**Background**
Schools and toy shops ask us for a first science kit that runs on sunlight alone. We want a small six-wheel rover, solar driven, which a child of eight or more builds by hand. It has a head and two arms to pose, and it should show how gears work. We mould plastics in-house, run a toolroom, small presses and a packing line, and buy turned parts, wire, springs, rubber, foam, print and electronics locally.

**Goals**
- In full sun it climbs a 15° slope and runs at 50 to 100 mm/s on the level.
- All six wheels stay on the ground when any one of them stands 10 mm higher than the rest.
- The child can park it by hand while something on top keeps moving, with its works in view.
- The panel tilts through at least 60° to meet the sun. Panel, head and arms stay where they are put, with 2 g hung from each hand.

**Constraints**
- 100,000 kits a year.
- It must use the panel and motor that we already buy soldered together. The panel is 31 x 37 x 2.6 mm and gives 1.5 V open and 80 mA shorted in full sun. The motor is a 6 x 12 mm can with a 0.8 mm shaft, rated 1.2 V and 12,000 rpm. No battery.
- Built, with arms forward and panel level: at most 120 mm long, 90 mm wide and 100 mm high, and 85 g.
- No tools, liquid glue or soldering for the child.
- Toy safety to EN 71-1, with no sharp ends within reach.
- Dry use, indoors and out.
- All pieces except panel and motor: at most €2.50 a kit.

**Design reasoning**

**What eighty milliamps can do**

The motor gives 1.2 V / 1,257 rad/s = 0.95 mN m per ampere. I count on 65 mA from the panel and allow 15 mA for idling, so 50 mA makes torque: 0.048 mN m.

At the 85 g limit the rover weighs 0.83 N. A 15° slope takes 0.83 x sin 15° = 0.215 N. On a 13 mm wheel radius that is 2.8 mN m, and 5% rolling drag adds 0.5. I need about 3.3 mN m at the wheels.

Speed sets the ratio. A 26 mm wheel at 57 rpm runs 78 mm/s, in the middle of the band, and 12,000 / 57 is 210 to 1. A worm would do most of that in one stage, but at about 35% efficiency the wheels would get 0.048 x 210 x 0.35 = 3.5 mN m at best, which leaves no margin. A spur train at about 69% to the axle gives 0.048 x 82 x 0.69 = 2.7 mN m there, and 2.7 x 23/9 = 6.9 at the wheels, or about 6 after two more meshes. I take the spur train.

**Six wheels on uneven ground**

Rigid axles would lift wheels as soon as one stood high. I hang the middle and rear wheels of each side on a rocking bogie, and each front wheel on a free-swinging leg of its own. The bogie's wheels are 33.8 mm apart, so 10 mm of difference tilts it by 17°; its stops allow 20°. The leg swings from 18° to 43° below level, which lets its 33 mm length drop the wheel by 12 mm.

The bogie pivots on a hollow boss of the body, in line with the drive axle. A 9-tooth pinion there turns two 10-tooth idlers, and each turns 23 teeth on a wheel. The centres stay fixed however the bogie rocks.

Driving the front wheels too would need a chain of gears down each leg. If the four driven wheels carry two thirds of the weight, the slope asks for a friction of tan 15° / 0.67 = 0.4. Foam treads should give that, so the front wheels run free.

**One gear, four places**

The motor stands across the axle, tilted 30° back from upright, behind the dome and under the panel. Laid along the axle, it and its pinion would take 17 of the 25.6 mm between the gearbox walls. Its 8-tooth pinion drives a 35-tooth crown gear that spins loose on the axle.

After that I use one gear of 39 and 9 teeth, module 0.4, four times, always at 9.6 mm centres. The first drives the fourth, back on the axle line, for the wheels. It also drives the second, and that one the third, for the display. One mould shape for four places helps the cost aim, as do plain bores instead of bearings.

These gears and the motor's pair are acetal, which runs dry. The loose gears' 2.16 mm bores fit 2 mm round wire, and also the axle, a hexagon of 1.8 mm across flats and 2.08 over its corners. The axle is hexagonal because a sliding clutch and two pinions must turn with it.

The motor loads these gears' teeth most when a child holds the display still. Then 0.062 mN m x 356 x 0.65 = 14 mN m reaches the third gear, or 1.8 N at its 7.8 mm radius. With a form factor of 0.3, the bending stress is 1.8 / (1.4 x 0.4 x 0.3) = 11 MPa, against about 60 at acetal's yield. A hand that forces the dish can load them harder, and that load is still to be worked out.

**Parked, but still moving**

A switch in the leads would stop everything, so parking needs a clutch. One disc sits on the fourth gear, and the other slides on the hexagon. Each has six dogs with pointed roofs, which turn the axle by 30° at most to find a gap; straight flanks then drive without pushing the discs apart. A selector through the rear wall moves the slider by 3.4 mm, which leaves 0.7 mm between the dogs' tips. A leaf on it clicks over a ridge and holds either place.

For the display, a second crown gear turns the shaft of a planetary set, which leans 20° forward from upright: sun 9, planets 15, fixed wall 39. The planets' carrier has 52 outer teeth, which turn a dish on the roof. The carrier makes 5 rpm and the dish 28, slow enough to follow. The dome over them is clear polycarbonate. Apart from it and the six acetal gears, the mouldings are ABS. Both ABS and polycarbonate age in sunlight, so the outer ABS pieces and the dome are moulded in UV-stabilised grades.

**Closing it by hand**

At 100,000 kits a year every rigid plastic piece is injection moulded, with main walls of 1.2 mm and 0.6 to 0.8° of draft on the deep ones. Screws would need a tool and cost money, so pieces snap or press together. ABS can take about 3% strain in one assembly.

The wheel posts are long enough to be slit and spring as halves. The leg's post is not. It stands only 3.2 mm from floor to catch, and a half 1.95 mm thick bent by 0.3 would strain by 1.5 x 1.95 x 0.3 / 3.2² = 9%. It therefore stays stiff and bears, and two thin tongues in its sides do the snapping. They spring from deeper in the body, 5.6 mm long, and strain by 1.5%.

Most press seats have narrow ribs that crush, so a thumb can close them in spite of moulding scatter. Posed joints are bent by 0.1 to 0.2 mm when seated, and hold by friction.

The gearbox's round shafts end in blind sockets, and the display's short shaft is shut in under the dome. The axle's ends sit inside the caps of the drive pinions. Shafts are cut from wire, and the 30 tread pads are die-cut from adhesive foam.

The panel sits on foam tape in a hinged tray. Two 0.8 mm leads pass through a 12.4 mm square window in the tray and a notch in the motor's housing. Their slack, needed when the tray is raised, lies under the panel.

**Order of building**

The right half of the body lies flat and takes shafts, crown gear, motor and gears from right to left, then clutch and selector, the planetary set built on its deck, the second crown gear, and the tray. The left half closes on two pegs and a keel hook. Legs, front wheels and bogies click on, then the drive pinions, driven wheels and arms. Dish pinion, dome, dish, neck and head come last. Nothing needs service. The snaps aren't made to come apart again, and crushed ribs grip less the second time.

**Check against the brief**

- Slope of 15°: met on paper, with about 6 mN m against 3.3. Friction is to be tested.
- Speed: 78 mm/s at 1.2 V. Without load the panel nears 1.5 V, which gives up to about 78 x 1.5 / 1.2 = 98 mm/s. That is only 2% under the limit, so it is to be tested on the level in full sun.
- One wheel 10 mm high: met. The bogie's stops allow at least 11 mm. A raised front wheel lifts the nose, and the other leg then drops to 36° of its 43°.
- Parking with the display running and in view: met on level ground, but missed on a slope, where the freed wheels can roll. So the parked slider must also lock to the body; the teeth and travel for that have to be worked out.
- Panel tilt: met, 78°. Its pins should hold about 5 mN m against 1.6 from the weight, an estimate to be tested.
- Poses with 2 g in each hand: missed, as the elbows' grip can't be relied on without rubber rings. The shoulders are to be tested: the load alone puts 0.02 N x 54.5 mm = 1.1 mN m on each, and I estimate 2.4 of friction. The head's hold isn't shown: the grip of its ears has to be worked out against its weight.
- Size: met, with 108 mm from claws to tray, 80 over the elbows and about 82 to the top of the head on level ground.
- Mass: about 70 g by estimate, to be weighed.
- Given panel and motor, no battery: met.
- No tools, liquid glue or soldering: met by layout. Thumb forces are to be tested.
- EN 71-1: to be tested. Once built in, the shafts' ends are out of a finger's reach; for the child who fits them they are chamfered by 0.15 mm.
- Dry use, indoors and out: to be tested. There are no seals against dust, and the UV-stabilised grades slow ageing in sunlight but don't end it. Their price counts toward the €2.50.
- Volume: moulding, wire cutting and die-cutting suit 100,000.
- €2.50: not costed, which must be done before release. The repeated gear, plain bores, wire shafts and absence of screws serve it.

The weak spots are my own trades. The elbow clips are bent by no more than mouldings scatter, and plastic relaxes, so their grip will vary from kit to kit. Each of the four needs a rubber ring on its pin, squeezed by more than that scatter; its size and cost have to be worked out. The clutch's hexagon bore is 1.88 mm on a 1.8 mm shaft and needs a closely held core pin. The roots of the head's ears and the bogies' wheel posts are strained hard as they snap in; I must still work out whether they stay within the 3%. And shade stops the rover.

I have yet to put the slider's lock and the elbow rings into the model that follows, and both hold up its release.

design.py (build123d, millimetres) builds the pieces and their assembly, and ends with product, the parts list, where each made piece names the folder of its shop programs. Its other words: bodies: what moves as one, the first standing still; joins: how the copies of a body hold; joints: a tree, each at 0 in the pose drawn; flexible: thin and springy; stops: copies that meet at the end of a range; couples: gears, screws, belts and cables; followers: pushed along until they touch; rolls: how it runs on the floor; cables: drawn only; order: each copy with the way it comes from, and how far; show: about six seconds of the product at work; along: threaded on before the wire is fixed; pushed: stays until it is moved on; bends: pressed aside as the other moves; yearly: how many are made in a year; spec: the ratings, loads, sizes and flows of such a product; drives: what moves each axis; tools: tool points with their payload. Part 1 of 3:

FILE: design.py
"""Solar six-wheel rover kit: snap-together mouldings, one motor, two driven bogies and a planetary set under a dome."""
from functools import cache
from math import acos, atan2, cos, degrees, pi, radians, sin, sqrt, tan

from build123d import *


# Side pieces are drawn with x to the rear, y up and z outward, from the hex shaft; gearbox levels count to the left.
WALL = 1.2
DRAFT, LEAST_DRAFT = 0.8, 0.6
SHUT_OFF, BLADE = 3, 1  # edges along which a mould's halves shut lean so far from the pull; the tip of the steel that forms a barb is so thick
CORNER = WALL / 2  # the radius of inside corners between walls
PLAY = 0.2  # running fits, on the diameter and along the axis
GRIP = 0.04  # snug seats that are held some other way too, on the diameter
CRUSH, CRUSH_RIB = 0.2, 0.22  # press fits: how much too tight their ribs are on the diameter, and a rib's foot
PRELOAD, LIGHT_PRELOAD = 0.2, 0.12  # posed joints: how far their springy posts, ears, jaws and leaves, and the forearm's one jaw, are bent in all
GATE_WELL, GATE_R, DISH_GATE_R = (1.5, 0.5), 3.5, 3  # a well sinks a gate's stub under a running face: across and deep, and how far from the axis

# Gears: (teeth, module, shift); the fine ones have their own addendum, dedendum and height of a round root.
# Their teeth are so long that the spur stages keep a contact ratio of 1.1 when the bores' play opens their centres by 0.15
PRESSURE_ANGLE, ADDENDUM, DEDENDUM = 20, 0.9, 1.2
BACKLASH = 0.12  # of a module, on each gear
MOTOR_PINION = (8, 0.4, 0.35, 0.9, 1.5, 0.4)
RED_CROWN = (35, 0.4)
RED_TOOTH = {6.5: ((0, 0.48), (0.15, 0.31), (0.35, 0.26), (0.95, 0.11)), 7.25: ((0, 0.54), (0.15, 0.41), (0.35, 0.37), (0.95, 0.1))}  # at each radius: height, half width
GEAR_WHEEL = (39, 0.4, -0.4, 1.1, 1.2, 0.6)
GEAR_PINION = (9, 0.4, 0.5, 0.85, 1.4, 0.4)
GREY_CROWN = (17, 0.8)
GREY_TOOTH = {5.85: ((0, 0.62), (1.7, 0.17)), 7: ((0, 0.8), (1.7, 0.21))}  # the rim runs clear of the second shaft's boss
INPUT_GEAR = (22, 0.8, 0)
SUN = (9, 0.8, 0.2)
PLANET = (15, 0.8, -0.2)
ANNULUS = (39, 0.8, -0.2)
RING = (52, 0.8, 0.4)
DISH_PINION = (9, 0.8, 0.2)
DISH_PINION_EASE = (0.4, 1.2)  # the chamfer at its teeth's lower ends, which pass the boss of the tray's hinge: across, high
DRIVE_PINION = (9, 0.8, 0)
IDLER = (10, 0.8, 0)
WHEEL_GEAR = (23, 0.8, 0)

# Shafts
SHAFT_D = 2
SHORT_SHAFT, MEDIUM_SHAFT, LONG_SHAFT = 16, 23, 26
HEX_AF, HEX_SHAFT, HEX_PLAY = 1.8, 53, 0.08  # wire drawn to h9, in a bore that a ground core pin holds within 0.03
GEAR_BORE, SHAFT_BOSS_D = SHAFT_D + 0.12, 4.1
LOOSE_BORE = 2.16  # of the red and orange gears, which also spin on the hex shaft's corners
THIRD_SHAFT_Z = 1.3  # the third shaft lies so far to the left, and reaches nearly 5 into that half

# Gearbox
CENTRES = 9.6
THIRD_SHAFT_ANGLE = 61.5
GEAR_FACE, GEAR_LENGTH = 1.4, 5
RED_Z, RED_LENGTH, RED_DISC, RED_HUB = -11.95, 6.6, 1.15, 2.6
RED_BOSS_Z = 12  # the teeth push the red gear against this boss, and have their full depth there
FIRST_Z, SECOND_Z, THIRD_Z, FOURTH_Z = -7.6, -4.6, -1.4, -5.2  # gears that pass over each other stay 0.6 apart at the ends of their float
GREY_CROWN_Z, GREY_DISC, GREY_RECESS = 10.9, 1.1, (4.6, 2.9)  # its back, its disc, and the recess for the left boss
CLUTCH_D, CLUTCH_HUB, GATE_FLAT = 16.6, 2, 0.4
DOGS, DOG_R, DOG_ANGLE, DOG_HEIGHT, DOG_ROOF = 6, (2.5, 4), 27, 2.9, 40  # the roof's sides lean so far from the axis
SLIDER_Z, SLIDER_D, SLIDER_HUB, SELECTOR_TRAVEL = 2.5, 14.4, (4.6, 6.5), 3.4
SELECTOR_NECK, SELECTOR_PLATE = (4.6, 3), (10, 5.6)  # along the slot, across it
SELECTOR_LEAF, LEAF_GAP = (10.5, 1, 3), 0.5  # from the neck's middle to the bump, thickness, width
FORK, DETENT = (1.5, 2, 4), 0.25  # the fork's gap, and a prong's thickness and width; the height of the ridge that the bump clicks over
MOTOR_ANGLE, MOTOR_Z = 60, -8.55
MOTOR_D, MOTOR_LENGTH, MOTOR_FACE, MOTOR_SHAFT_D = 6, 12, 10.2, 0.8  # coreless can motor, 6 x 12
PINION_START, PINION_LENGTH, PINION_FLOOR, TERMINALS = 5, 3.9, 0.8, (-1.5, 1.5)
HOUSING_END, HOUSING_HALF, HOUSING_Z, HOUSING_CAP, HOUSING_RIB_Y = 25.5, 5.7, 5.4, 22.3, 2.9
LEADS_HALF, LEADS_Z = 2.5, 1 - MOTOR_Z  # the end of the notch that the leads leave by

# Body
BODY_Z = 14
FLOOR, REAR_WALL, REAR_ANGLE, SLOPE = 10, 13.7, -20, 12.7  # distances of the gearbox walls from the hex shaft
LEG_DRUM_R, LEG_RECESS_R, LEG_FLOOR_Z = 11.2, 6.8, 12.4
SHOULDER, SHOULDER_R, SHOULDER_Z, SHOULDER_CATCH_Z = (-7.8, 20), 8.8, 24, 18.5
HINGE, HINGE_PIN_D, HINGE_LUG = (2.8, 34.8), 3.8, 6.2  # the pins' diameter
HINGE_JOURNAL, HINGE_BEAD, HINGE_PIN_END = 4.2, 9.2, 10  # along the pins: where their slit begins, where their bead begins, their end
DOWELS, DOWEL_D, DOWEL_LENGTH = ((-4.4, 14.3), (-30.9, 10.7)), 2.4, 2.8
KEEL_X, KEEL_HALF, KEEL_LOOP = -5.8, 3.5, 6  # the hook springs over the loop's length
HOOK_Y, HOOK, HOOK_BARB = -10.7, (3, 1), 0.55  # its top, its width and thickness, its catch
POST_D, BARB, BARB_WIDTH, BARB_LENGTH, SPLIT = 5.1, 0.45, 1.8, 1.7, 1.2
PIVOT_D, PIVOT_HOLLOW, PIVOT_CATCH_Z = 7.4, 4.8, 20.3
TONGUE, TONGUE_GAP, TONGUE_BARB, LEG_TONGUE_Z = (1.9, 1), 0.75, 0.4, 10  # width and thickness; the leg's tongues spring from under its floor
SHOULDER_BORE, SHOULDER_BARB, SHOULDER_PAD = 5.15, 0.36, 1.2

# Dome and planetary set: x to the rear, y to the right and z up from the middle of the rim, which leans forward.
RIM_TILT, RIM_HEIGHT = 20, 22  # the height is over the third shaft
RIM = (30.7, 26.2)
BOWL = ((-0.3, 0, 0.65), (-3.5, 0.6, 0), (-9, 3.3, 0), (-10.4, 5.3, 1.2))  # level, how far the side has drawn in, draft
BELLY = ((-9.8, -24.5, 17), (-12.5, -21.3, 14.6), (-15.4, -18.9, 13.4), (-20, -16.6, 13), (-27, -14.8, 12.6))  # level, nose, half width
DOME_HEIGHT, DOME_SINK, DOME_RINGS, DOME_SPOKES, TURRET_Z = 12.2, 4, (0.38, 0.7, 0.95), 12, 4.2
LUGS, LUG_D, PEG_D, PEG_LENGTH = ((-20.7, -22.8), (-20.7, 22.8), (21, 22.8)), 4.8, 2.4, 3
LUG_PAD_R, LUG_PAD_INNER, LUG_SLOT = LUG_D / 2 + 0.3, 15, 0.25  # two of the dome's seats are slots, in which a peg may lie so far off either way
SUN_X, PLANET_ORBIT = 2.8, 9.6
DISH_ORBIT, DISH_ANGLE, TURRET_R = 24.9, -44.5, 6.5
DECK_Z, DECK_RECESS_Z, ANNULUS_TOP, ANNULUS_R = -4.9, -6.3, -1.9, 17.8
DECK_PINS, DECK_PIN_Z, DECK_PIN_D, DECK_PIN_Y = ((-8.2, -1), (-8.2, 1), (13.1, 1)), -6.6, 2.6, 16.8
INPUT_Z, INPUT_CUP_Z, SHORT_SHAFT_Z, PLANET_Z, SPOKE_Z = -15.9, -13.3, -12.3, -4.7, 0.2
JOURNAL_D, JOURNAL_Z, PRESS_LENGTH = 4, (-10.5, -6.1), 3  # the input gear's journal in the deck, whose end stops the sun
SUN_TOP = -0.3  # leaves the gate's stub room under the spoke wheel
PLANET_PIN_D, PLANET_BUSH_D, PLANET_CAP_D, DISH_TIP_D, DISH_STUB_D = 1.8, 3.6, 5.2, 3, 2.8
NECK_X, NECK_Z, NECK_SLOPE, NECK_CATCH_Z = -9.5, 11.7, 12, 5.8
PRONG_X, PRONG, PRONG_BARB = 2, (1.1, 4), 0.35
NECK_PIN, NECK_HALF, NECK_BAR_D, HEAD_PIN_D, HEAD_PIN, EAR = (-0.6, 6.8), 5.6, 4.5, 2.4, 1.2, 1
GROOVE_ANGLE, GROOVE_LIP = 41, 0.4  # the pins' way into the neck leans back, and they click over a lip
DISH_Z, DISH_SEAT_Z, DISH_TIP_FLAT, DISH_WIDTH = 7.4, 1.3, 1, 13
DISH_SOCKET = 3.6  # deep enough for the gate's stub on the stem's tip
DISH_FACE, DISH_BACK = ((-4.4, 4.9), (0.3, 7.2), (2.3, 12)), ((-4.2, 3.7), (1.2, 6.4), (3.5, 11.9))

# Running gear
WHEEL_D, WHEEL_WIDTH, DRUM_R, HUB_LENGTH, WHEEL_TEETH_FACE = 26, 12.8, 11.5, 4.2, 3
PADS, PAD_THICKNESS, PAD_WIDTH, PAD_ARC, PAD_NOTCH = 5, 1.5, 11, 66, (3, 2.4, 1.6)  # notch: depth, mouth, tip
BOGIE_Z, BOGIE_BACK_Z, BOGIE_WHEEL, IDLER_X, BOGIE_SWING = 22.2, 17.6, (16.9, -9.5), 7.6, 20
IDLER_STEM_D, COLLAR_Z, COLLAR_LENGTH = 2.5, 16.8, 2
LEG_LENGTH, LEG_CRANK, LEG_KNEE, LEG_DEPTH, LEG_STOPS = 33, 12.4, 20, 5.2, (18, 43)
LEG_Z, LEG_FACE_Z, LEG_CATCH_Z, LEG_HUB_Z = 12.6, 16.4, 15.5, 24.8
LEG_RING_R, LEG_GATE_Z = 6.5, 15.3  # the ring's gate lies outside the body's recess

# Arms, head and tray
ARM_D, ARM_OFFSET, ARM_Z, ARM_LENGTH = 5.2, 3.6, 29, 30.5
CLIP_PIN_D, CLIP_WIDTH, CLIP_LIP, CAP_D, ELBOW_BLOCK = 2.5, 5.1, 1.3, 4.3, 4.6
ELBOW_MOUTH, FOREARM_MOUTH = 2.1, 2.2  # the jaws stay elastic as the pin goes through
CLIP_SPRING, CLIP_SPRING_END, CLIP_SLIT = 0.9, 2.3, 0.6  # the strips that carry the forearm's end jaw: thickness, root, and the slit beside them
CLAW_X = 21.3
HEAD_WIDTH, HEAD_HEIGHT, HEAD_BOTTOM, HEAD_FACE, HEAD_BACK = 20, 10.2, 4, 6.2, -6.8
EYE_X, EYE_Y, EYE_D, PUPIL_D, HEAD_SLOTS = 4.7, 8.8, 6.6, 4.4, 6
EYE_GROOVE = (2.5, 3.4)  # under each eye, from radius to radius: takes the stub of its gate
CHIN_R, NAPE, VISOR = 2.5, 2, 3
TRAY_FRONT, TRAY_REAR, TRAY_HALF, TRAY_FLOOR, TRAY_TOP = 3.6, 39.6, 20, 2, 3.8
PANEL_X, PANEL, TAPE, TAPE_Y = 20.4, (31, 37, 2.6), (22, 6, 1), 14.3
TRAY_SCREWS, TRAY_SCREW = ((7, 0.4), (9.8, -4.4), (30.4, 0.6), (29.6, -4)), (1.7, 0.15)  # mock heads on the side plates: across, high
TAPE_RECESS, SOLDER_PADS = 0.2, ((3, 2), (-3, 2))
LEAD_BIGHTS = ((-2, -8, -8), (-6, -7, -8))  # the leads' slack for the raised tray lies under the panel, beside the motor's housing

LEG_DROP, BOGIE_TILT = 23.5, 13.4
LEFT_ARM, RIGHT_ARM = (29, 12, 33), (7, 46, 6)  # shoulder, elbow roll, elbow bend
HEAD_TILT, DISH_TURN, FRONT_WHEEL_TURN = 41, -40, 10
HEAD_RANGE, TRAY_RANGE = [-127, 33], [-42, 36]
SHOULDER_RANGE = {"left": [-65, 171], "right": [-27, 187]}
ROLL_RANGE = {"left": {}, "right": {"range": [-135, 104]}}


def polar(r, angle, about=(0, 0)):
    return (about[0] + r * cos(radians(angle)), about[1] + r * sin(radians(angle)))


SHAFT_1, SHAFT_2 = (-CENTRES, 0), (-2 * CENTRES, 0)
SHAFT_3 = polar(CENTRES, THIRD_SHAFT_ANGLE, SHAFT_2)
RIM_MIDDLE = polar(-SUN_X, RIM_TILT, polar(RIM_HEIGHT, RIM_TILT + 90, SHAFT_3))
RIM_FRAME = Pos(*RIM_MIDDLE) * Rot(0, 0, RIM_TILT) * Rot(-90, 0, 0)  # the rim's axes among the side pieces' axes
DISH_AT = polar(DISH_ORBIT, DISH_ANGLE, (SUN_X, 0))
AXLE_HEIGHT = WHEEL_D / 2 + LEG_LENGTH * sin(radians(LEG_DROP))
WHEEL_Z = BOGIE_Z + PLAY + WHEEL_TEETH_FACE
PAD_TOP = WHEEL_WIDTH - 1.45
WHEEL_CATCH_Z = WHEEL_Z + HUB_LENGTH + 0.15
CLUTCH_FACE_Z = FOURTH_Z + GEAR_FACE + CLUTCH_HUB + WALL
SELECTOR_Z = SELECTOR_NECK[0] / 2
SELECTOR_SLOT = (SELECTOR_NECK[0] + SELECTOR_TRAVEL, SELECTOR_NECK[1] + PLAY)  # long, wide
PLANET_CAP_Z = DECK_RECESS_Z + 0.3
LEAN, SHUT_OFF_LEAN = tan(radians(DRAFT)), tan(radians(SHUT_OFF))
CUT = Mode.SUBTRACT


# ---- Features that many pieces share; each works on the part that is being built.

def polygon(points, plane=Plane.XY):
    return plane * Face(Wire.make_polygon([(*p, 0) for p in points]))


def turned(profile, at=(0, 0), mode=Mode.ADD, place=Location()):
    """A profile of (radius, z) revolved about z."""
    add(place * Pos(*at) * Solid.revolve(polygon(profile, Plane.XZ), 360, Axis.Z), mode=mode)


def boss(d, z0, z1, at=(0, 0), mode=Mode.ADD, draft=DRAFT, lead=0, place=Location()):
    """A round boss or hole that is d across at z0 and narrows toward z1; lead chamfers that end."""
    r = d / 2 - abs(z1 - z0) * tan(radians(draft))
    end = [(r, z1 - lead * (1 if z1 > z0 else -1)), (r - lead, z1)] if lead else [(r, z1)]
    turned([(0, z0), (d / 2, z0), *end, (0, z1)], at, mode, place)


def seat(d, z0, z1, at=(0, 0), lead=0.3, draft=0, place=Location(), ease=45):
    """A bore from its chamfered mouth at z0 to z1, where it is d across; ease is the chamfer's angle to the axis."""
    mouth = d / 2 + abs(z1 - z0) * tan(radians(draft))
    turned([(0, z0), (mouth + lead, z0), (mouth, z0 + lead / tan(radians(ease)) * (1 if z1 > z0 else -1)), (d / 2, z1), (0, z1)], at, CUT, place)


def slot_seat(d, z0, z1, play, lead, place):
    """A drafted seat from its chamfered mouth at z0 up to z1, drawn out along x by play each way."""
    mouth = d / 2 + (z1 - z0) * tan(radians(LEAST_DRAFT))
    side = [(mouth + lead, z0), (mouth, z0 + lead), (d / 2, z1)]
    with BuildPart(mode=Mode.PRIVATE) as slot:
        prism([*side, *[(-y, z) for y, z in side[::-1]]], -play, play, draft=0, place=Plane.YZ.location)
        end = Solid.revolve(polygon([(0, z0), *side, (0, z1)], Plane.YZ), 180, Axis.Z)
        add([Rot(0, 0, turn) * Pos(-play, 0) * end for turn in (0, 180)])
    add(place * slot.part, mode=CUT)


def ribbed_seat(d, z0, z1, at=(0, 0), ribs=4, lead=0.2, crush=CRUSH, play=0, turn=0):
    """A press seat for a pin of diameter d, from its mouth at z0: the bore has draft, and only its narrow ribs are tight; they crush at about 10 N a millimetre, which leaves 15 to 24 MPa in the hubs.
    With play it is a slot, which lies at the angle turn."""
    way, bore, tip = (1 if z1 > z0 else -1), d / 2 + GRIP / 2, (d - crush) / 2
    if play:
        slot_seat(2 * bore, z0, z1, play, lead, Pos(*at) * Rot(0, 0, turn))
    else:
        seat(2 * bore, z0, z1, at, lead, LEAST_DRAFT)
    section = lambda z, r: Wire.make_polygon([(bore + 0.06, -CRUSH_RIB / 2, z), (bore + 0.06, CRUSH_RIB / 2, z), (r, CRUSH_RIB / 8, z), (r, -CRUSH_RIB / 8, z)])
    ridge = Solid.make_loft([section(z0 + way * lead, bore + 0.05), section(z0 + way * (lead + 0.3), tip), section(z1, tip)], ruled=True)
    add([Pos(*at) * Rot(0, 0, turn + 360 * (k + 0.5) / ribs) * ridge for k in range(ribs)])


def round_corners(part, *corners):
    """Rounds the circular corners of a part that lie at these (radius, z)."""
    circles = part.edges().filter_by(GeomType.CIRCLE)
    fillet([e for e in circles if any(abs(e.radius - r) < 0.05 and abs(e.arc_center.Z - z) < 0.01 for r, z in corners)], CORNER)


def rounded(feature, *sizes, mode=Mode.ADD, **more):
    """One of the plain features, with its edges rounded."""
    with BuildPart(mode=Mode.PRIVATE) as one:
        feature(*sizes, **more)
        fillet([e for e in one.edges() if sum(e in f.edges() for f in one.faces()) == 2], CORNER)
    add(one.part, mode=mode)


def inset(points, by):
    """The corners of a polygon whose sides have all moved inward."""
    turn = 1 if sum(a[0] * b[1] - b[0] * a[1] for a, b in zip(points, [*points[1:], points[0]])) > 0 else -1
    corners = []
    for a, b, c in zip([points[-1], *points[:-1]], points, [*points[1:], points[0]]):
        n, m = (Vector(p[1] - q[1], q[0] - p[0]).normalized() * turn for p, q in ((a, b), (b, c)))
        corners.append(tuple(Vector(*b) + (n + m) * (by / (1 + n.dot(m))))[:2])
    return corners


def prism(points, z0, z1, mode=Mode.ADD, draft=DRAFT, edge=0, place=Location()):
    """A polygon at z0 drawn to z1 with draft; edge chamfers that end."""
    way, lean = (1 if z1 > z0 else -1), (abs(z1 - z0) - edge) * tan(radians(draft))
    levels = [(z0, 0), (z1 - way * edge, lean), *([(z1, lean + edge)] if edge else [])]
    rings = [[Vector(*p, z) for p in inset(points, by)] for z, by in levels]
    sides = [(a[k - 1], a[k], b[k], b[k - 1]) for a, b in zip(rings, rings[1:]) for k in range(len(points))]
    add(place * Solid(Shell([Face(Wire.make_polygon(c)) for c in (rings[0], *sides, rings[-1])])).fix(), mode=mode)


def rect(x0, x1, y0, y1):
    return [(x0, y0), (x1, y0), (x1, y1), (x0, y1)]


def block(x0, x1, y0, y1, z0, z1, mode=Mode.ADD, draft=0, edge=0, place=Location()):
    prism(rect(x0, x1, y0, y1), z0, z1, mode, draft, edge, place)


def rib(points, thickness, root, y=0, place=Location()):
    """A polygon in (x, z) about the plane at y, so thick at z = root and drafted from there."""
    faces = [[Vector(x, y + way * (thickness / 2 - abs(z - root) * tan(radians(LEAST_DRAFT))), z) for x, z in points] for way in (-1, 1)]
    sides = [(faces[0][k - 1], faces[0][k], faces[1][k], faces[1][k - 1]) for k in range(len(points))]
    add(place * Solid(Shell([Face(Wire.make_polygon(c)) for c in (*faces, *sides)])).fix())


def drafted_disc(d, z0, z1, lead=0, place=Location()):
    """A disc that is moulded on edge: it thins both ways along x."""
    thin = d / 2 * tan(radians(DRAFT))
    with BuildPart(mode=Mode.PRIVATE) as disc:
        boss(d, z0, z1, draft=0, lead=lead)
        prism([(-d, z0 + 2 * thin), (0, z0), (d, z0 + 2 * thin), (d, z1 - 2 * thin), (0, z1), (-d, z1 - 2 * thin)], -d, d, Mode.INTERSECT, 0, place=SIDEWAYS)
    add(place * disc.part)


def sector(r0, r1, a0, a1, z0, z1, at=(0, 0), mode=Mode.ADD):
    add(Pos(*at) * Rot(0, 0, a0) * Solid.revolve(polygon(rect(r0, r1, z0, z1), Plane.XZ), a1 - a0, Axis.Z), mode=mode)


def hexagon(af):
    return [polar(af / sqrt(3), 60 * k) for k in range(6)]


ALONG_X, ALONG_Y = Rot(0, 90, 0), Rot(-90, 0, 0)  # lay a turned feature's z along x or y
SIDEWAYS = Rot(90, 0, 0)  # a polygon in (x, z), drawn along -y


def gear_outline(teeth, module, shift, addendum=ADDENDUM, dedendum=DEDENDUM, round_root=0, backlash=BACKLASH):
    """Involute teeth, the first on +x."""
    alpha, pitch_r = radians(PRESSURE_ANGLE), module * teeth / 2
    base, root, tip = pitch_r * cos(alpha), pitch_r + module * (shift - dedendum), pitch_r + module * (shift + addendum)

    def half(r):
        roll = acos(min(base / r, 1))
        return degrees((pi / 2 + 2 * shift * tan(alpha) - backlash) / teeth + tan(alpha) - alpha - tan(roll) + roll)

    low = root + module * round_root
    foot, edges = max(base, low), []
    for k in range(teeth):
        a, step = 360 * k / teeth, 360 / teeth
        up, down = ([polar(r, a + side * half(r)) for r in (foot, (foot + tip) / 2, tip)] for side in (-1, 1))
        edges += [Edge.make_three_point_arc(*up), Edge.make_line(up[2], down[2]), Edge.make_three_point_arc(*down[::-1])]
        gap = [polar(low, a + half(foot)), polar(low, a + step - half(foot))]
        edges.append(Edge.make_three_point_arc(gap[0], polar(root, a + step / 2), gap[1]) if round_root else Edge.make_line(*gap))
        if low < base:
            edges += [Edge.make_line(down[0], gap[0]), Edge.make_line(gap[1], polar(foot, a + step - half(foot)))]
    return Face(Wire(edges))


def teeth(gear, z0, z1, draft=0):
    """A spur gear from z0 to z1; with draft its teeth thin toward z1."""
    if draft:
        lean = abs(z1 - z0) * tan(radians(draft)) / gear[1]
        loft([Pos(0, 0, z0) * gear_outline(*gear), Pos(0, 0, z1) * gear_outline(*gear, ADDENDUM - lean, DEDENDUM + lean, backlash=BACKLASH + 2 * lean)], ruled=True)
    else:
        extrude(Pos(0, 0, z0) * gear_outline(*gear), z1 - z0, dir=(0, 0, 1))


def crown_teeth(crown, tooth, z):
    """Teeth that stand on the face at z, the first on +x; they narrow toward the axis to clear the pinion."""
    ends = []
    for r, flank in tooth.items():
        side = [(half, z + height) for height, half in flank]
        ends.append(Wire.make_polygon([(r, y, h) for y, h in side] + [(r, -y, h) for y, h in side[::-1]]))
    one = Solid.make_loft(ends, ruled=True)
    add([Rot(0, 0, 360 * k / crown[0]) * one for k in range(crown[0])])


def dogs(z, way, turn=0):
    """The clutch's teeth on the face at z. Their roofs turn the axle into line; their straight flanks drive."""
    ridge, ends = z + way * DOG_HEIGHT, []
    for r in DOG_R:
        half = r * tan(radians(DOG_ANGLE / 2))
        eaves = ridge - way * half / tan(radians(DOG_ROOF))
        ends.append(Wire.make_polygon([(r, -half, z), (r, half, z), (r, half, eaves), (r, 0, ridge), (r, -half, eaves)]))
    dog = Solid.make_loft(ends, ruled=True)
    add([Rot(0, 0, turn + 360 * k / DOGS) * dog for k in range(DOGS)])


def gate_well(x, z, way):
    """A well at x in the face at z, which looks that way along z."""
    boss(GATE_WELL[0], z, z - way * GATE_WELL[1], (x, 0), CUT, draft=10)


def spline_socket(z0, z1):
    """Grips the pinion of an orange gear by its tips, with three keys in its tooth gaps."""
    count, m, shift, addendum, *_ = GEAR_PINION
    tip = m * (count / 2 + shift + addendum)
    boss(2 * tip - GRIP, z0, z1, mode=CUT, draft=0)
    for k in range(3):
        prism([(tip - 0.5, -0.22), (tip + 0.05, -0.64), (tip + 0.05, 0.64), (tip - 0.5, 0.22)], z0, z1, draft=0, place=Rot(0, 0, 120 * k + 180 / count))


def barb_windows(through, catch, place=Location(), flat=POST_D / 2 - 0.33, width=BARB_WIDTH, stem=POST_D):
    """The room under a post's two barbs, outside the flats of their stems. It narrows toward them, and the mould's halves shut on its free sides."""
    with BuildPart(mode=Mode.PRIVATE) as windows:
        for turn in (0, 180):
            block(flat, flat + BLADE, -width / 2 - 0.1, width / 2 + 0.1, catch, through, draft=-SHUT_OFF, place=Rot(0, 0, turn))
        block(-flat, flat, -stem / 2, stem / 2, catch, through, CUT, LEAST_DRAFT)
    return place * windows.part


def split_post(root, catch, through, place=Location(), barb=BARB, nose=-0.4, pad=None):
    """A slit post with two barbs on x that catch at z = catch and ramp down to nose; barb, nose and pad stand so far out from its side.
    Windows down to z = through let the mould form the barbs, and the friction pads under them."""
    r, end = POST_D / 2, catch + BARB_LENGTH
    with BuildPart(mode=Mode.PRIVATE) as barbs:
        under = [(0, catch - SHOULDER_PAD), (r + pad, catch - SHOULDER_PAD), (r + pad, catch)] if pad else [(0, catch)]
        turned([*under, (r + barb, catch), (r + barb, catch + 0.3), (r + nose, end), (0, end)])
        block(-POST_D, POST_D, -BARB_WIDTH / 2, BARB_WIDTH / 2, root, end, Mode.INTERSECT)
    boss(POST_D, root - 0.1, end, draft=LEAST_DRAFT, lead=0.4, place=place)
    add(barb_windows(through, catch, place), mode=CUT)
    add(place * barbs.part)
    boss(POST_D - 2.6, end, root, mode=CUT, place=place)
    block(-SPLIT / 2, SPLIT / 2, -r - 0.3, r + 0.3, end, root, CUT, DRAFT, place=place)


def tongue_face(d):
    return sqrt(d * d - TONGUE[0] ** 2) / 2


def tongue_rooms(d, root, catch, through, place=Location()):
    """A tongue post's pockets, which open toward its end, and the windows down to z = through that form its barbs."""
    half, face = TONGUE[0] / 2, tongue_face(d)
    with BuildPart(mode=Mode.PRIVATE) as pockets:
        for turn in (0, 180):
            block(face - TONGUE[1] - TONGUE_GAP, d / 2 + 1, -half - TONGUE_GAP, half + TONGUE_GAP, root, catch + BARB_LENGTH + 0.1, draft=-LEAST_DRAFT, place=Rot(0, 0, turn))
    return place * pockets.part, barb_windows(through, catch, place, face, TONGUE[0], TONGUE[0] - 0.1)


def tongue_post(d, floor, root, catch, through, place=Location(), hollow=0):
    """A stiff post on the floor that bears, and in its sides two thin tongues that snap; they spring from z = root and have a 20 degree ramp."""
    r, end, half, face = d / 2, catch + BARB_LENGTH, TONGUE[0] / 2, tongue_face(d)
    pockets, windows = tongue_rooms(d, root, catch, through, place)
    boss(d, floor - 0.1, end, draft=LEAST_DRAFT, lead=0.4, place=place)
    if hollow:
        boss(hollow, end, floor, mode=CUT, place=place)
    else:  # flats take the feather edges off the solid post's flanges
        for turn in (0, 180):
            block(face - TONGUE[1], r + 0.1, -r, r, floor, end, CUT, -LEAST_DRAFT, place=place * Rot(0, 0, turn))
    add(pockets, mode=CUT)
    with BuildPart(mode=Mode.PRIVATE) as tongue:
        block(face - TONGUE[1] - 0.05, d, -half - 0.05, half + 0.05, root - 1, end, draft=LEAST_DRAFT)
        turned([(0, root - 1), (r + TONGUE_BARB, root - 1), (r + TONGUE_BARB, catch + 0.3), (r - 0.1, end), (0, end)], mode=Mode.INTERSECT)
    add([place * Rot(0, 0, turn) * tongue.part for turn in (0, 180)])
    add(windows, mode=CUT)


# ---- Body

def rim_ellipse(z, x0, x1, half_width, rise=0):
    """A level outline of the bowl or belly, which may rise outward as draft."""
    long, wide = (x1 - x0) / 2, half_width
    edge = Edge.make_ellipse(wide, long, Plane((x0 + long, 0, z), x_dir=(0, 1, 0), z_dir=(0, 0, 1)))
    return RIM_FRAME * Wire([edge]).rotate(Axis((0, 0, z), (1, 0, 0)), -rise)


def rim_pad(x, y, r, z0, z1, inner=6, lean=2):
    """A round-ended pad on the rim, flaring by lean from y in toward the seam."""
    flare = r + (y - inner) * tan(radians(lean))
    rounded = Edge.make_three_point_arc((x - r, -y, z0), (x, -y - r, z0), (x + r, -y, z0))
    sides = Wire.make_polygon([(x + r, -y, z0), (x + flare, -inner, z0), (x - flare, -inner, z0), (x - r, -y, z0)], close=False)
    outline = Wire([rounded, *sides.edges()])
    add(RIM_FRAME * Solid.make_loft([outline.rotate(Axis((0, -y, z0), (1, 0, 0)), -1.5), Pos(0, 0, z1 - z0) * outline], ruled=True))


def gearbox_outline():
    corner = lambda a, p, b, q: tuple(v / sin(radians(b - a)) for v in (p * sin(radians(b)) - q * sin(radians(a)), q * cos(radians(a)) - p * cos(radians(b))))
    return [(-17, -FLOOR), corner(-90, FLOOR, REAR_ANGLE, REAR_WALL), corner(REAR_ANGLE, REAR_WALL, MOTOR_ANGLE, SLOPE),
            corner(MOTOR_ANGLE, SLOPE, 180, 8), (-14, 25), (-27, 20.3), (-25, 2)]


MOTOR_FRAME = Rot(0, 0, MOTOR_ANGLE)
SELECTOR_FRAME = Rot(0, 0, REAR_ANGLE)
LEG_POST = Pos(*SHAFT_2)
LEG_TONGUES = dict(d=POST_D, root=LEG_TONGUE_Z, catch=LEG_CATCH_Z + 0.1, through=LEG_TONGUE_Z - 1.1, place=LEG_POST)
PIVOT_TONGUES = dict(d=PIVOT_D, root=BODY_Z, catch=PIVOT_CATCH_Z, through=BODY_Z - WALL - 0.1)


@cache
def body_skin(left, depth=0):
    """One half's outer body, or with a depth the room that lies so far under its skin."""
    past = -1 if depth else 0
    hollow = rounded if depth == WALL else lambda feature, *sizes, **more: feature(*sizes, **more)  # the room's edges are the half's inside corners
    with BuildPart() as skin:
        levels = [(z + depth * lift, draw + depth * 1.05, rise) for (z, draw, rise), lift in zip(BOWL, (0.6, 0.2, 0.55, 1))]
        add(Solid.make_loft([rim_ellipse(z, draw - RIM[0], RIM[0] - draw, RIM[1] - draw, rise) for z, draw, rise in levels], ruled=True))
        if depth == WALL:  # where the bowl's side meets its floor
            fillet(skin.edges().sort_by(SortBy.LENGTH)[-3], CORNER)
        add(Solid.make_loft([rim_ellipse(z + depth * (1.2 if k == 0 else 0.5), nose + depth * 1.1, 9 - depth, half - depth) for k, (z, nose, half) in enumerate(BELLY)]))
        hollow(prism, inset(gearbox_outline(), depth), -1, BODY_Z - depth, edge=1.6 - depth * 0.6)
        r, top = LEG_DRUM_R - depth, BODY_Z + 0.4 - depth
        turned([(0, -1), (r, -1), (r - 0.2, top - 1.2), (r - 1.4, top), (0, top)], SHAFT_2)
        r, top = SHOULDER_R - depth, SHOULDER_Z - depth
        turned([(0, -1), (r + 0.2, -1), (r - 0.4, top - 1), (r - 1.4, top), (0, top)], SHOULDER)
        prism(inset([(-11, 22), (0.2, 22), (0.2, 33), (-11, 29)], depth), -1, (22.6 if left else 12) - depth, edge=1.5 - depth * 0.6)
        if left:  # the dish's turret, and the fairing over the grey crown gear
            rim_pad(DISH_AT[0] - 0.3, -DISH_AT[1], TURRET_R - depth, -8.3 + depth, depth / 2 - 0.4 * (not depth))
            prism(inset([(-25, 13), (-10, 13), (-10, 24), (-20, 20.5)], depth), 8, 17 - depth, edge=1 - depth * 0.6)
        else:  # the motor's housing
            hollow(block, 6, HOUSING_END - depth, depth - HOUSING_HALF, HOUSING_HALF - depth, HOUSING_Z - depth, BODY_Z - 0.6 - depth, draft=DRAFT, edge=0.8 * (1 - depth / WALL), place=MOTOR_FRAME)
        # the leg's recess, and its notch, whose sides are the stops
        upper, lower = (180 + LEG_CRANK + drop for drop in LEG_STOPS)
        top, bottom = polar(LEG_DEPTH / 2, upper - 90, SHAFT_2), polar(LEG_DEPTH / 2, lower + 90, SHAFT_2)
        boss(2 * (LEG_RECESS_R + depth), LEG_FLOOR_Z - depth, BODY_Z + 1, SHAFT_2, CUT, draft=-DRAFT)
        prism(inset([top, polar(15, upper, top), polar(15, lower, bottom), bottom], -depth), LEG_FLOOR_Z - depth, BODY_Z + 1, CUT, 0)
        block(-70, 40, -30, 60, past - 40, past, CUT)
    return skin.part


def shaft_bosses(left):
    """Each gear shaft: its place, how far it reaches, the level of the gear that its boss bears on, and the levels and angles at which the boss is cut away beside other wheels."""
    if left:  # the first step of the first boss keeps the clutch disc from following the slider
        return [(SHAFT_1, LONG_SHAFT / 2, FIRST_Z + GEAR_LENGTH + PLAY, [(CLUTCH_FACE_Z + PLAY, -60, 60), (THIRD_Z + GEAR_FACE + 3 * PLAY, 60, 180)]),
                (SHAFT_2, MEDIUM_SHAFT / 2, SECOND_Z + GEAR_LENGTH + PLAY, []),
                (SHAFT_3, MEDIUM_SHAFT / 2 + THIRD_SHAFT_Z, GREY_CROWN_Z - GREY_RECESS[1] + PLAY / 2, [])]
    clear = 3 * PLAY - FIRST_Z
    return [(SHAFT_1, LONG_SHAFT / 2, PLAY - FIRST_Z, []), (SHAFT_2, MEDIUM_SHAFT / 2, PLAY - SECOND_Z, [(clear, -70, 70)]),
            (SHAFT_3, MEDIUM_SHAFT / 2 - THIRD_SHAFT_Z, PLAY - THIRD_Z, [(clear, 180, 360)])]


def deck_sockets(left):
    return [tuple((RIM_FRAME * Pos(x, 0, DECK_PIN_Z)).position)[:2] for x, side in DECK_PINS if (side < 0) == left]


def body_half(left):
    """Either half, with z outward from the seam."""
    with BuildPart() as room:
        add(body_skin(left, WALL))
        for at, _, end, _ in shaft_bosses(left):
            boss(SHAFT_BOSS_D, end, BODY_Z + 3, at, CUT, draft=-LEAST_DRAFT)
        boss(4.6, SLIDER_Z + SLIDER_HUB[1] + SELECTOR_TRAVEL + PLAY if left else RED_BOSS_Z, BODY_Z, mode=CUT, draft=-DRAFT)
        boss(POST_D + 2.6, SHOULDER_CATCH_Z, SHOULDER_Z, SHOULDER, CUT, draft=-DRAFT)
        toward = Pos(*SHOULDER) * Rot(0, 0, degrees(atan2(DOWELS[0][1] - SHOULDER[1], DOWELS[0][0] - SHOULDER[0])))
        block(3.3, 6, -1.2, 1.2, SHOULDER_CATCH_Z, SHOULDER_Z, CUT, -DRAFT, place=toward)  # fills the slit between this boss and the dowel's
        boss(5.6, HINGE_LUG / 2 + PLAY, 20, HINGE, CUT, draft=-DRAFT)
        for at in DOWELS:
            boss(4.4 if left else 3.2, 0, SHOULDER_Z, at, CUT, draft=-LEAST_DRAFT)
        for at in deck_sockets(left):
            boss(4.6, DECK_PIN_Y + PLAY, RIM[1], at, CUT, draft=-DRAFT)
        if not left:  # the motor's cradle
            for x in (MOTOR_FACE + 3.6, MOTOR_FACE + 8.6):
                block(x, x + WALL, -HOUSING_HALF, HOUSING_HALF, -MOTOR_Z - 1, BODY_Z, CUT, -DRAFT, place=MOTOR_FRAME)
            block(MOTOR_FACE - 1, MOTOR_FACE, -3.6, 3.6, -MOTOR_Z + 1.6, BODY_Z, CUT, -DRAFT, place=MOTOR_FRAME)
            block(MOTOR_FACE + MOTOR_LENGTH + 0.1, HOUSING_END, -0.6, 0.6, -MOTOR_Z + 1.4, BODY_Z, CUT, -DRAFT, place=MOTOR_FRAME)
    with BuildPart() as half:
        add(body_skin(left))
        for x, y in LUGS:
            if (y < 0) == left:
                rim_pad(x, abs(y), LUG_PAD_R, -2.6, 0, LUG_PAD_INNER, SHUT_OFF)
                block(-4, 4, 0, 8, 0, 1, CUT, place=RIM_FRAME * Pos(x, -abs(y)) * Rot(-DRAFT, 0, 0))
                boss(PEG_D, -0.5, PEG_LENGTH, (x, -abs(y)), draft=0, lead=0.3, place=RIM_FRAME)
        boss(5.8, HINGE_LUG / 2 + PLAY, HINGE_PIN_END + PLAY + WALL, HINGE, lead=0.4)
        block(KEEL_X - KEEL_HALF, KEEL_X + KEEL_HALF, HOOK_Y - HOOK[1] - WALL, 0.5 - FLOOR, 0, KEEL_LOOP, draft=DRAFT)
        if not left:  # the cap and the two ribs of the motor's housing
            block(HOUSING_CAP, HOUSING_END - 0.9, 0.9 - HOUSING_HALF, HOUSING_HALF - 0.9, BODY_Z - 0.8, BODY_Z + 0.1, edge=0.4, place=MOTOR_FRAME)
            for y in (-HOUSING_RIB_Y, HOUSING_RIB_Y):
                rib([(SLOPE - 3, BODY_Z - 0.8), (HOUSING_CAP - 1, BODY_Z - 0.8), (HOUSING_CAP - 2, BODY_Z + 0.6), (SLOPE - 2, BODY_Z + 0.6)], 1, BODY_Z - 0.8, y, MOTOR_FRAME)
        add(room.part, mode=CUT)

        # the leg's post is too short to spring in two halves, so it has two tongues
        tongue_post(floor=LEG_FLOOR_Z, **LEG_TONGUES)

        # blind sockets shut the shafts in
        for at, depth, end, reliefs in shaft_bosses(left):
            if end < 0:  # this boss reaches over the seam to its gear
                boss(SHAFT_BOSS_D, end, 0, at, draft=-LEAST_DRAFT)
            for level, *angles in reliefs:
                sector(0, 2.4, *angles, end, level, at, CUT)
            seat(SHAFT_D + GRIP, end, depth + PLAY * left, at, lead=0.45 if left and at == SHAFT_3 else 0.15, draft=LEAST_DRAFT)

        # the bogie's hollow boss and stops
        tongue_post(floor=BODY_Z, hollow=PIVOT_HOLLOW, **PIVOT_TONGUES)
        for end in (0, BODY_Z + 1):
            boss(SHAFT_D + PLAY, BODY_Z - WALL / 2, end, mode=CUT, draft=-LEAST_DRAFT)
        for way in (-1, 1):
            block(*sorted((way * 1.6, way * 3.4)), -6.6, -5.3, BODY_Z - 0.8, BODY_Z + 2.2, place=Rot(0, 0, way * BOGIE_SWING))

        seat(SHOULDER_BORE, SHOULDER_Z, SHOULDER_CATCH_Z, SHOULDER, draft=LEAST_DRAFT, ease=20)
        for at in deck_sockets(left):
            seat(DECK_PIN_D + 0.15, DECK_PIN_Y + PLAY, DECK_PIN_Y + 2.8, at, lead=0.2)

        # the tray's hinge
        boss(4.6, -1, HINGE_LUG / 2 + PLAY, HINGE, CUT, draft=0)
        prism([(-1.2, 1.8), (-1.2, 4.4), (5, 4.4), (5, -6), (-1, -2)], -1, HINGE_LUG / 2 + PLAY, CUT, 0, place=Pos(*HINGE))
        socket = HINGE_PIN_D - (PRELOAD if left else PRELOAD / 2)
        seat(socket, HINGE_LUG / 2 + PLAY, HINGE_BEAD - PLAY, HINGE, draft=LEAST_DRAFT)
        boss(socket, HINGE_BEAD - PLAY, HINGE_PIN_END + PLAY, HINGE, CUT, draft=0)

        if left:
            for at in DOWELS:
                ribbed_seat(DOWEL_D, 0, DOWEL_LENGTH + PLAY, at)
                boss(DOWEL_D - CRUSH - 0.1, DOWEL_LENGTH + PLAY, 14 if at == DOWELS[0] else 10, at, CUT, LEAST_DRAFT)
            block(KEEL_X - HOOK[0] / 2 - PLAY, KEEL_X + HOOK[0] / 2 + PLAY, HOOK_Y - HOOK[1] - 0.05, -FLOOR, KEEL_LOOP, 0, CUT, -LEAST_DRAFT)
            block(REAR_WALL - 2, REAR_WALL + 1, -SELECTOR_SLOT[1] / 2, SELECTOR_SLOT[1] / 2, -1, SELECTOR_SLOT[0], CUT, place=SELECTOR_FRAME)
            # a tongue reaches over the seam and carries the lid of the motor's housing
            side = [(HOUSING_HALF - 0.1 + (HOUSING_Z + z) * SHUT_OFF_LEAN, z) for z in (0, 0.2 - HOUSING_Z)]
            rib([*side, *[(-y, z) for y, z in side[::-1]]], WALL, 0, SLOPE - WALL / 2, MOTOR_FRAME * Rot(0, 0, -90))
            block(SLOPE - WALL + 0.2, HOUSING_END, 0.2 - HOUSING_HALF, HOUSING_HALF - 0.2, -HOUSING_Z, WALL - HOUSING_Z, edge=0.4, place=MOTOR_FRAME)
            block(MOTOR_FACE + 4, MOTOR_FACE + 10, -1, 1, MOTOR_Z + MOTOR_D / 2, 0.2 - HOUSING_Z, place=MOTOR_FRAME)
        else:
            for at in DOWELS:
                boss(DOWEL_D, 0.2, -DOWEL_LENGTH, at, draft=0, lead=0.3)
            under, catch = HOOK_Y - HOOK[1], -KEEL_LOOP - 0.1
            hook = [(HOOK_Y + 0.1, 0.2), (HOOK_Y, catch - 1.5), (under + 0.1, catch - 1.5), (under - HOOK_BARB, catch - 0.3), (under - HOOK_BARB, catch), (under, catch), (under, 0.2)]
            notch = HOOK[0] / 2 + (KEEL_LOOP + PLAY) * SHUT_OFF_LEAN
            block(KEEL_X - notch, KEEL_X + notch, under - 2, under, 0, KEEL_LOOP, CUT, -LEAST_DRAFT)
            prism(hook, KEEL_X - HOOK[0] / 2, KEEL_X + HOOK[0] / 2, draft=0, place=Plane.YZ.location)
            block(SLOPE - 2, SLOPE + 1, -HOUSING_HALF, HOUSING_HALF, HOUSING_Z, -1, CUT, -SHUT_OFF, place=MOTOR_FRAME)
            boss(MOTOR_D - GRIP, MOTOR_FACE, MOTOR_FACE + MOTOR_LENGTH, mode=CUT, draft=0, place=MOTOR_FRAME * Pos(0, 0, -MOTOR_Z) * ALONG_X)
            block(MOTOR_FACE, MOTOR_FACE + MOTOR_LENGTH, -2.9, 2.9, HOUSING_Z, -MOTOR_Z, CUT, place=MOTOR_FRAME)
            block(HOUSING_END - 2, HOUSING_END + 1, -LEADS_HALF, LEADS_HALF, LEADS_Z, HOUSING_Z - 1, CUT, -SHUT_OFF, place=MOTOR_FRAME)  # the leads' way out
            # the selector's detent: a low ridge between the two places of its bump, which strips off the core
            near, far = (SELECTOR_LEAF[0] - SELECTOR_Z + by for by in (0.1 - SELECTOR_TRAVEL, -0.1))
            wall = lambda z: REAR_WALL - WALL - (z + 1) * LEAN
            flank = DETENT / tan(radians(35))
            ridge = [(REAR_WALL - 1, near), (wall(near), near), (wall(near) - DETENT, near + flank), (wall(far) - DETENT, far - flank), (wall(far), far), (REAR_WALL - 1, far)]
            prism(ridge, -2, 2, draft=0, place=SELECTOR_FRAME * SIDEWAYS)
    return half.part


def make_left_body():
    return body_half(True)


def make_right_body():
    with BuildPart() as half:
        add(mirror(body_half(False), Plane.XY, mode=Mode.PRIVATE))
    return half.part


# ---- Gearbox

def make_motor_pinion():
    """The motor's shaft bottoms on its floor."""
    with BuildPart() as pinion:
        teeth(MOTOR_PINION, 0, PINION_LENGTH)
        ribbed_seat(MOTOR_SHAFT_D, PINION_LENGTH, PINION_FLOOR, ribs=3, lead=0.15, crush=CRUSH / 2)
    return pinion.part


def make_red_gear():
    with BuildPart() as gear:
        boss(2 * max(RED_TOOTH) + 0.1, 0, RED_DISC, draft=0)
        crown_teeth(RED_CROWN, RED_TOOTH, RED_DISC)
        boss(5, RED_DISC, RED_HUB, draft=0)
        teeth(GEAR_PINION, RED_HUB, RED_LENGTH)
        seat(LOOSE_BORE, 0, RED_LENGTH)
    return gear.part

def make_orange_gear():
    with BuildPart() as gear:
        teeth(GEAR_WHEEL, 0, GEAR_FACE)
        teeth(GEAR_PINION, GEAR_FACE, GEAR_LENGTH)
        seat(LOOSE_BORE, 0, GEAR_LENGTH)
    return gear.part


def make_clutch_disc():
    """Sits on the fourth orange gear's pinion, from z = 0 at that gear's face."""
    face = CLUTCH_HUB + WALL
    with BuildPart() as disc:
        boss(6.6, CLUTCH_HUB, 0, draft=0)
        boss(CLUTCH_D, CLUTCH_HUB, face, draft=0)
        block(CLUTCH_D / 2 - GATE_FLAT, CLUTCH_D, -5, 5, 0, face, CUT)  # keeps the gate's stub off the first shaft
        dogs(face, 1)
        spline_socket(0, face)
    return disc.part


def make_clutch_slider():
    """Its long hub keeps it from cocking on the hex shaft, and spreads the torque along the corners."""
    with BuildPart() as slider:
        boss(SLIDER_D, 0, WALL, draft=0)
        block(SLIDER_D / 2 - GATE_FLAT, SLIDER_D, -5, 5, 0, WALL, CUT)  # keeps the gate's stub off the first shaft's boss
        boss(SLIDER_HUB[0], WALL, SLIDER_HUB[1], lead=0.3)
        dogs(0, -1, 180 / DOGS)
        prism(hexagon(HEX_AF + HEX_PLAY), 0, SLIDER_HUB[1], CUT, 0)
        seat(HEX_AF, 0, 0.5, lead=0.35)
    return slider.part


def make_grey_crown_gear():
    """From its back at z = 0, which the left boss reaches into; the long hub takes the third orange gear's pinion."""
    length = GREY_CROWN_Z - THIRD_Z - GEAR_FACE
    with BuildPart() as crown:
        boss(2 * max(GREY_TOOTH) + 0.2, 0, GREY_DISC, draft=0)
        crown_teeth(GREY_CROWN, GREY_TOOTH, GREY_DISC)
        boss(6.9, GREY_DISC, length)
        spline_socket(length - GEAR_LENGTH + GEAR_FACE, length)
        seat(GEAR_BORE, length - GEAR_LENGTH + GEAR_FACE, GREY_RECESS[1], lead=0.2, draft=LEAST_DRAFT)
        seat(GREY_RECESS[0], 0, GREY_RECESS[1], draft=LEAST_DRAFT)
        gate_well(GATE_R, 0, -1)
    return crown.part


def make_selector():
    """x runs out through the rear wall, y along the slot from the neck's middle. Two plates ride on the wall, and a leaf clicks over the ridge inside it."""
    (neck, height), (long, high), (reach, thick, wide), (gap, prong, broad) = SELECTOR_NECK, SELECTOR_PLATE, SELECTOR_LEAF, FORK
    inside, fork = REAR_WALL - WALL, SLIDER_Z + WALL / 2 - SELECTOR_Z
    leaf = inside - LEAF_GAP
    with BuildPart() as selector:
        for way in (-1, 1):
            block(REAR_WALL, REAR_WALL + WALL, -long / 2, long / 2, 0, way * high / 2)
            block(leaf - thick, inside - PLAY - 0.05, -neck / 2, long / 2, 0, way * high / 2)
            block(leaf - thick, leaf, -reach - 0.7, 0, 0, way * wide / 2)
            block(leaf, REAR_WALL + 1, -neck / 2, neck / 2, 0, way * height / 2)
            block(REAR_WALL + 1, REAR_WALL + 6, -1, 1, 0, way * 2.3, edge=0.3)
            # each prong reaches as near to the axis as the dogs and the hub let it
            block(DOG_R[1] + 0.5, leaf, fork - gap / 2 - prong, fork - gap / 2, 0, way * broad / 2)
            block(SLIDER_HUB[0] / 2 + 0.5, leaf, fork + gap / 2, fork + gap / 2 + prong, 0, way * broad / 2)
        tip = inside + PRELOAD / 2
        prism([(leaf, -reach - 0.7), (tip, -reach - 0.1), (tip, 0.1 - reach), (leaf, 0.7 - reach)], -wide / 2, wide / 2, draft=0)
    return selector.part


def shaft(length):
    with BuildPart() as rod:
        Cylinder(SHAFT_D / 2, length)
        chamfer(rod.edges().filter_by(GeomType.CIRCLE), 0.15)
    return rod.part


def make_short_shaft():
    return shaft(SHORT_SHAFT)


def make_medium_shaft():
    return shaft(MEDIUM_SHAFT)


def make_long_shaft():
    return shaft(LONG_SHAFT)


def make_hex_shaft():
    with BuildPart() as rod:
        with BuildSketch():
            RegularPolygon(HEX_AF / 2, 6, major_radius=False)
        extrude(amount=HEX_SHAFT / 2, both=True)
        chamfer(rod.edges().filter_by(Plane.XY), 0.15)
    return rod.part


def make_motor():
    with BuildPart() as can:
        turned([(0, 1), (MOTOR_SHAFT_D / 2 + 0.02, 1), (MOTOR_SHAFT_D / 2 + 0.02, 0), (MOTOR_D / 2 - 0.3, 0), (MOTOR_D / 2, 0.3), (MOTOR_D / 2, MOTOR_LENGTH - 1),
                (MOTOR_D / 2 - 0.2, MOTOR_LENGTH - 1), (MOTOR_D / 2 - 0.2, MOTOR_LENGTH), (0, MOTOR_LENGTH)])
        with Locations(*[(0, y, MOTOR_LENGTH) for y in TERMINALS]):
            Box(1, 0.4, 1.2)
    return can.part


def make_motor_shaft():
    with BuildPart() as rotor:
        boss(MOTOR_SHAFT_D, 0.95, PINION_START + PINION_FLOOR - MOTOR_FACE, draft=0, lead=0.1)
    return rotor.part


# ---- Planetary set and dome

def make_deck():
    floor, under = DECK_RECESS_Z - WALL, JOURNAL_Z[0] + PLAY
    with BuildPart() as deck:
        with BuildSketch(Plane.XY.offset(DECK_Z)):
            with Locations((0.4, 0)):
                Ellipse(24.5, 22)
            with Locations(DISH_AT):
                Circle(4.2)
        extrude(amount=-WALL)
        boss(2 * ANNULUS_R, DECK_Z, ANNULUS_TOP, (SUN_X, 0), draft=0, lead=0.2)
        with Locations((SUN_X, 0)):
            add(Solid.extrude(Pos(0, 0, DECK_Z) * gear_outline(*ANNULUS, addendum=1.2, dedendum=0.75, backlash=-BACKLASH), (0, 0, ANNULUS_TOP - DECK_Z)), mode=CUT)
        turned([(0, DECK_Z), (14.2, DECK_Z), (14.2, floor), (6.5, floor), (6.5, floor - 2), (5.4, floor - 2), (5.4, floor), (3.3, floor), (3.2, under), (0, under)], (SUN_X, 0))
        boss(26, DECK_RECESS_Z, DECK_Z, (SUN_X, 0), CUT, draft=0)
        round_corners(deck, (ANNULUS_R, DECK_Z), (13, DECK_RECESS_Z), (14.2, DECK_Z - WALL), (6.5, floor), (5.4, floor), (3.3, floor))
        seat(JOURNAL_D + PLAY, DECK_RECESS_Z, under, (SUN_X, 0), lead=0.1)
        steady = polar(12.9, DISH_ANGLE, (SUN_X, 0))
        boss(3, floor, floor - 5, steady, lead=0.3)
        block(13, DISH_ORBIT - 2, -0.5, 0.5, DECK_Z - WALL, DECK_Z - 2.1, place=Pos(SUN_X, 0) * Rot(0, 0, DISH_ANGLE))
        boss(5, DECK_Z - WALL, DECK_Z - 2.1, DISH_AT, draft=0)
        seat(DISH_STUB_D + PLAY, DECK_Z, DECK_Z - 2.1, DISH_AT, lead=0.2)
        for x, side in DECK_PINS:
            across = Pos(x, 0, DECK_PIN_Z) * Rot(-90 * side, 0, 0)
            block(x - 2.8, x + 2.8, *sorted((side * DECK_PIN_Y, side * 25)), DECK_Z + CORNER, floor, CUT)
            block(x - 2.8, x + 2.8, *sorted((side * (DECK_PIN_Y - WALL), side * DECK_PIN_Y)), DECK_Z - WALL, DECK_PIN_Z - 1.6)
            boss(DECK_PIN_D, DECK_PIN_Y - 0.2, DECK_PIN_Y + 2.2, draft=0, lead=0.3, place=across)
    return deck.part


def make_input_gear():
    """A cup, which the third orange gear's top runs in. The shaft bottoms in its hub, whose journal runs in the deck."""
    shoulder, end = JOURNAL_Z
    with BuildPart() as gear:
        teeth(INPUT_GEAR, INPUT_Z, INPUT_Z + 3, LEAST_DRAFT)
        boss(15.2, INPUT_Z + 3, INPUT_CUP_Z + WALL)
        boss(13.4, INPUT_Z, INPUT_CUP_Z, mode=CUT, draft=0)
        boss(JOURNAL_D + 1.4, INPUT_CUP_Z + WALL, shoulder)
        boss(JOURNAL_D, shoulder, end, draft=LEAST_DRAFT, lead=0.2)
        seat(SHAFT_D + 0.1, end, SHORT_SHAFT_Z + PRESS_LENGTH, lead=0.15, draft=LEAST_DRAFT)
        ribbed_seat(SHAFT_D, SHORT_SHAFT_Z + PRESS_LENGTH, SHORT_SHAFT_Z, lead=0.02)
    return gear.part


def make_sun_gear():
    """Pressed home on the input gear's journal, it leaves the deck its play; its top stops the spoke wheel."""
    with BuildPart() as sun:
        teeth(SUN, PLANET_Z - 0.1, SUN_TOP, DRAFT)
        boss(JOURNAL_D + 1.4, PLANET_Z - 0.1, JOURNAL_Z[1], draft=0)
        boss(3.6, SUN_TOP, SPOKE_Z, draft=0)
        seat(SHAFT_D + GRIP, JOURNAL_Z[1], SPOKE_Z - PRESS_LENGTH, lead=0.2, draft=LEAST_DRAFT)
        ribbed_seat(SHAFT_D, SPOKE_Z - PRESS_LENGTH, SPOKE_Z, lead=0.02)
    return sun.part


def make_planet():
    with BuildPart() as planet:
        teeth(PLANET, PLANET_Z, ANNULUS_TOP)
        seat(PLANET_BUSH_D + PLAY, PLANET_Z, ANNULUS_TOP, lead=0.2)
        gate_well(GATE_R, ANNULUS_TOP, 1)
    return planet.part


def make_planet_cap():
    with BuildPart() as cap:
        boss(PLANET_CAP_D, PLANET_Z - 0.15, PLANET_CAP_Z, draft=0, lead=0.2)
        boss(PLANET_BUSH_D, PLANET_Z - 0.15, ANNULUS_TOP + PLAY, draft=0)
        seat(PLANET_PIN_D - 0.03, ANNULUS_TOP + PLAY, PLANET_Z - 0.1, lead=0.15)  # snug for assembly; the deck then shuts it in
    return cap.part


def make_ring():
    """The planets' carrier, which runs round the deck's toothed wall."""
    under = ANNULUS_TOP + PLAY
    with BuildPart() as ring:
        teeth(RING, -3.5, -0.6)
        turned([(0, -0.6), (20.1, -0.6), (19.7, 0), (0, 0)])
        seat(2 * ANNULUS_R + 1.5 * PLAY, -3.5, 0)
        for k in range(3):
            arm = Rot(0, 0, 120 * k)
            prism([(PLANET_ORBIT - 1, -1.6), (18.4, -2.8), (18.4, 2.8), (PLANET_ORBIT - 1, 1.6)], under, 0, draft=0, place=arm)
            boss(5.2, under, -0.6, (PLANET_ORBIT, 0), draft=0, place=arm)
            prism([(PLANET_ORBIT, -0.8), (20.4, -2.1), (20.4, 2.1), (PLANET_ORBIT, 0.8)], -0.6, 0, CUT, 0, place=arm)
            boss(PLANET_PIN_D, under, PLANET_Z + 0.1, (PLANET_ORBIT, 0), draft=0, lead=0.2, place=arm)
    return ring.part


def make_spoke_wheel():
    with BuildPart() as wheel:
        turned([(12.2, 0), (14, 0), (14, 1.4), (13.5, 2), (12.7, 2), (12.2, 1.4)])
        boss(4.3, 0, 6, lead=0.3)
        for k in range(3):
            spoke = Rot(0, 0, 120 * k)
            block(0, 13, -1.4, 1.4, 0, 1.1, place=spoke)
            rib([(0, 1), (13.4, 1), (13.4, 2.3), (6.4, 2.3), (5, 3.2), (0, 3.2)], 1.25, 1, place=spoke)
        ribbed_seat(SHAFT_D, 0, PRESS_LENGTH)
        boss(SHAFT_D + GRIP, PRESS_LENGTH, 6, mode=CUT, draft=-LEAST_DRAFT)
    return wheel.part


def make_dish_pinion():
    (count, m, shift), (across, high) = DISH_PINION, DISH_PINION_EASE
    tip, foot = m * (count / 2 + shift + ADDENDUM), SPOKE_Z - 3
    with BuildPart() as pinion:
        boss(9.2, SPOKE_Z, DISH_SEAT_Z, draft=0, lead=0.3)
        teeth(DISH_PINION, foot, SPOKE_Z)
        turned([(tip - across, foot), (tip + across, foot), (tip + across, foot + 2 * high)], mode=CUT)
        boss(4.2, foot, DECK_Z + PLAY, draft=0)
        boss(DISH_STUB_D, DECK_Z + PLAY, DECK_Z - 2, draft=0, lead=0.3)
        ribbed_seat(DISH_TIP_D, DISH_SEAT_Z, DISH_SEAT_Z - DISH_SOCKET)
        block(-1.3, 1.3, DISH_TIP_FLAT, 1.6, DISH_SEAT_Z - DISH_SOCKET, DISH_SEAT_Z - 0.3)
        gate_well(DISH_GATE_R, DISH_SEAT_Z, 1)
    return pinion.part


def make_dish():
    """It looks toward -x; z = 0 is under its flange."""
    with BuildPart() as pedestal:
        prism([(-4.2, 1), (3.8, 1), (1.9, 8.2), (0.7, 6.8), (-1.5, 5), (-4.2, 4.3)], -2, 2, draft=0, place=SIDEWAYS)
        prism([(-4.5, -1.5), (0, -1.5), (4.5, -1.4), (4.5, 1.4), (0, 1.5), (-4.5, 1.5)], 0, 8, Mode.INTERSECT, 0)
    with BuildPart() as dish:
        with BuildSketch(Plane.XZ):
            with BuildLine():
                Line(DISH_FACE[0], DISH_BACK[0])
                ThreePointArc(*DISH_BACK)
                Line(DISH_BACK[2], DISH_FACE[2])
                ThreePointArc(*DISH_FACE)
            make_face()
        extrude(amount=DISH_WIDTH / 2, both=True)
        with BuildSketch(Plane.YZ):
            with Locations((0, (DISH_BACK[0][1] + DISH_FACE[2][1]) / 2)):
                RectangleRounded(DISH_WIDTH, DISH_FACE[2][1] - DISH_BACK[0][1] + 0.4, 3.8)
        extrude(amount=10, both=True, mode=Mode.INTERSECT)
        drafted_disc(10.3, 0, WALL + 0.1)
        add(pedestal.part)
        foot = DISH_SEAT_Z - DISH_Z
        boss(4.8, 0.2, foot, draft=0)
        for way in (-1, 1):
            block(*sorted((way * 0.6, way * 3)), -1.3, 1.3, foot + WALL, -0.1, CUT)
        boss(DISH_TIP_D, foot, foot - 3, draft=0, lead=0.3)
        block(-2, 2, DISH_TIP_FLAT, 2, foot - 3, foot, CUT)
    return dish.part
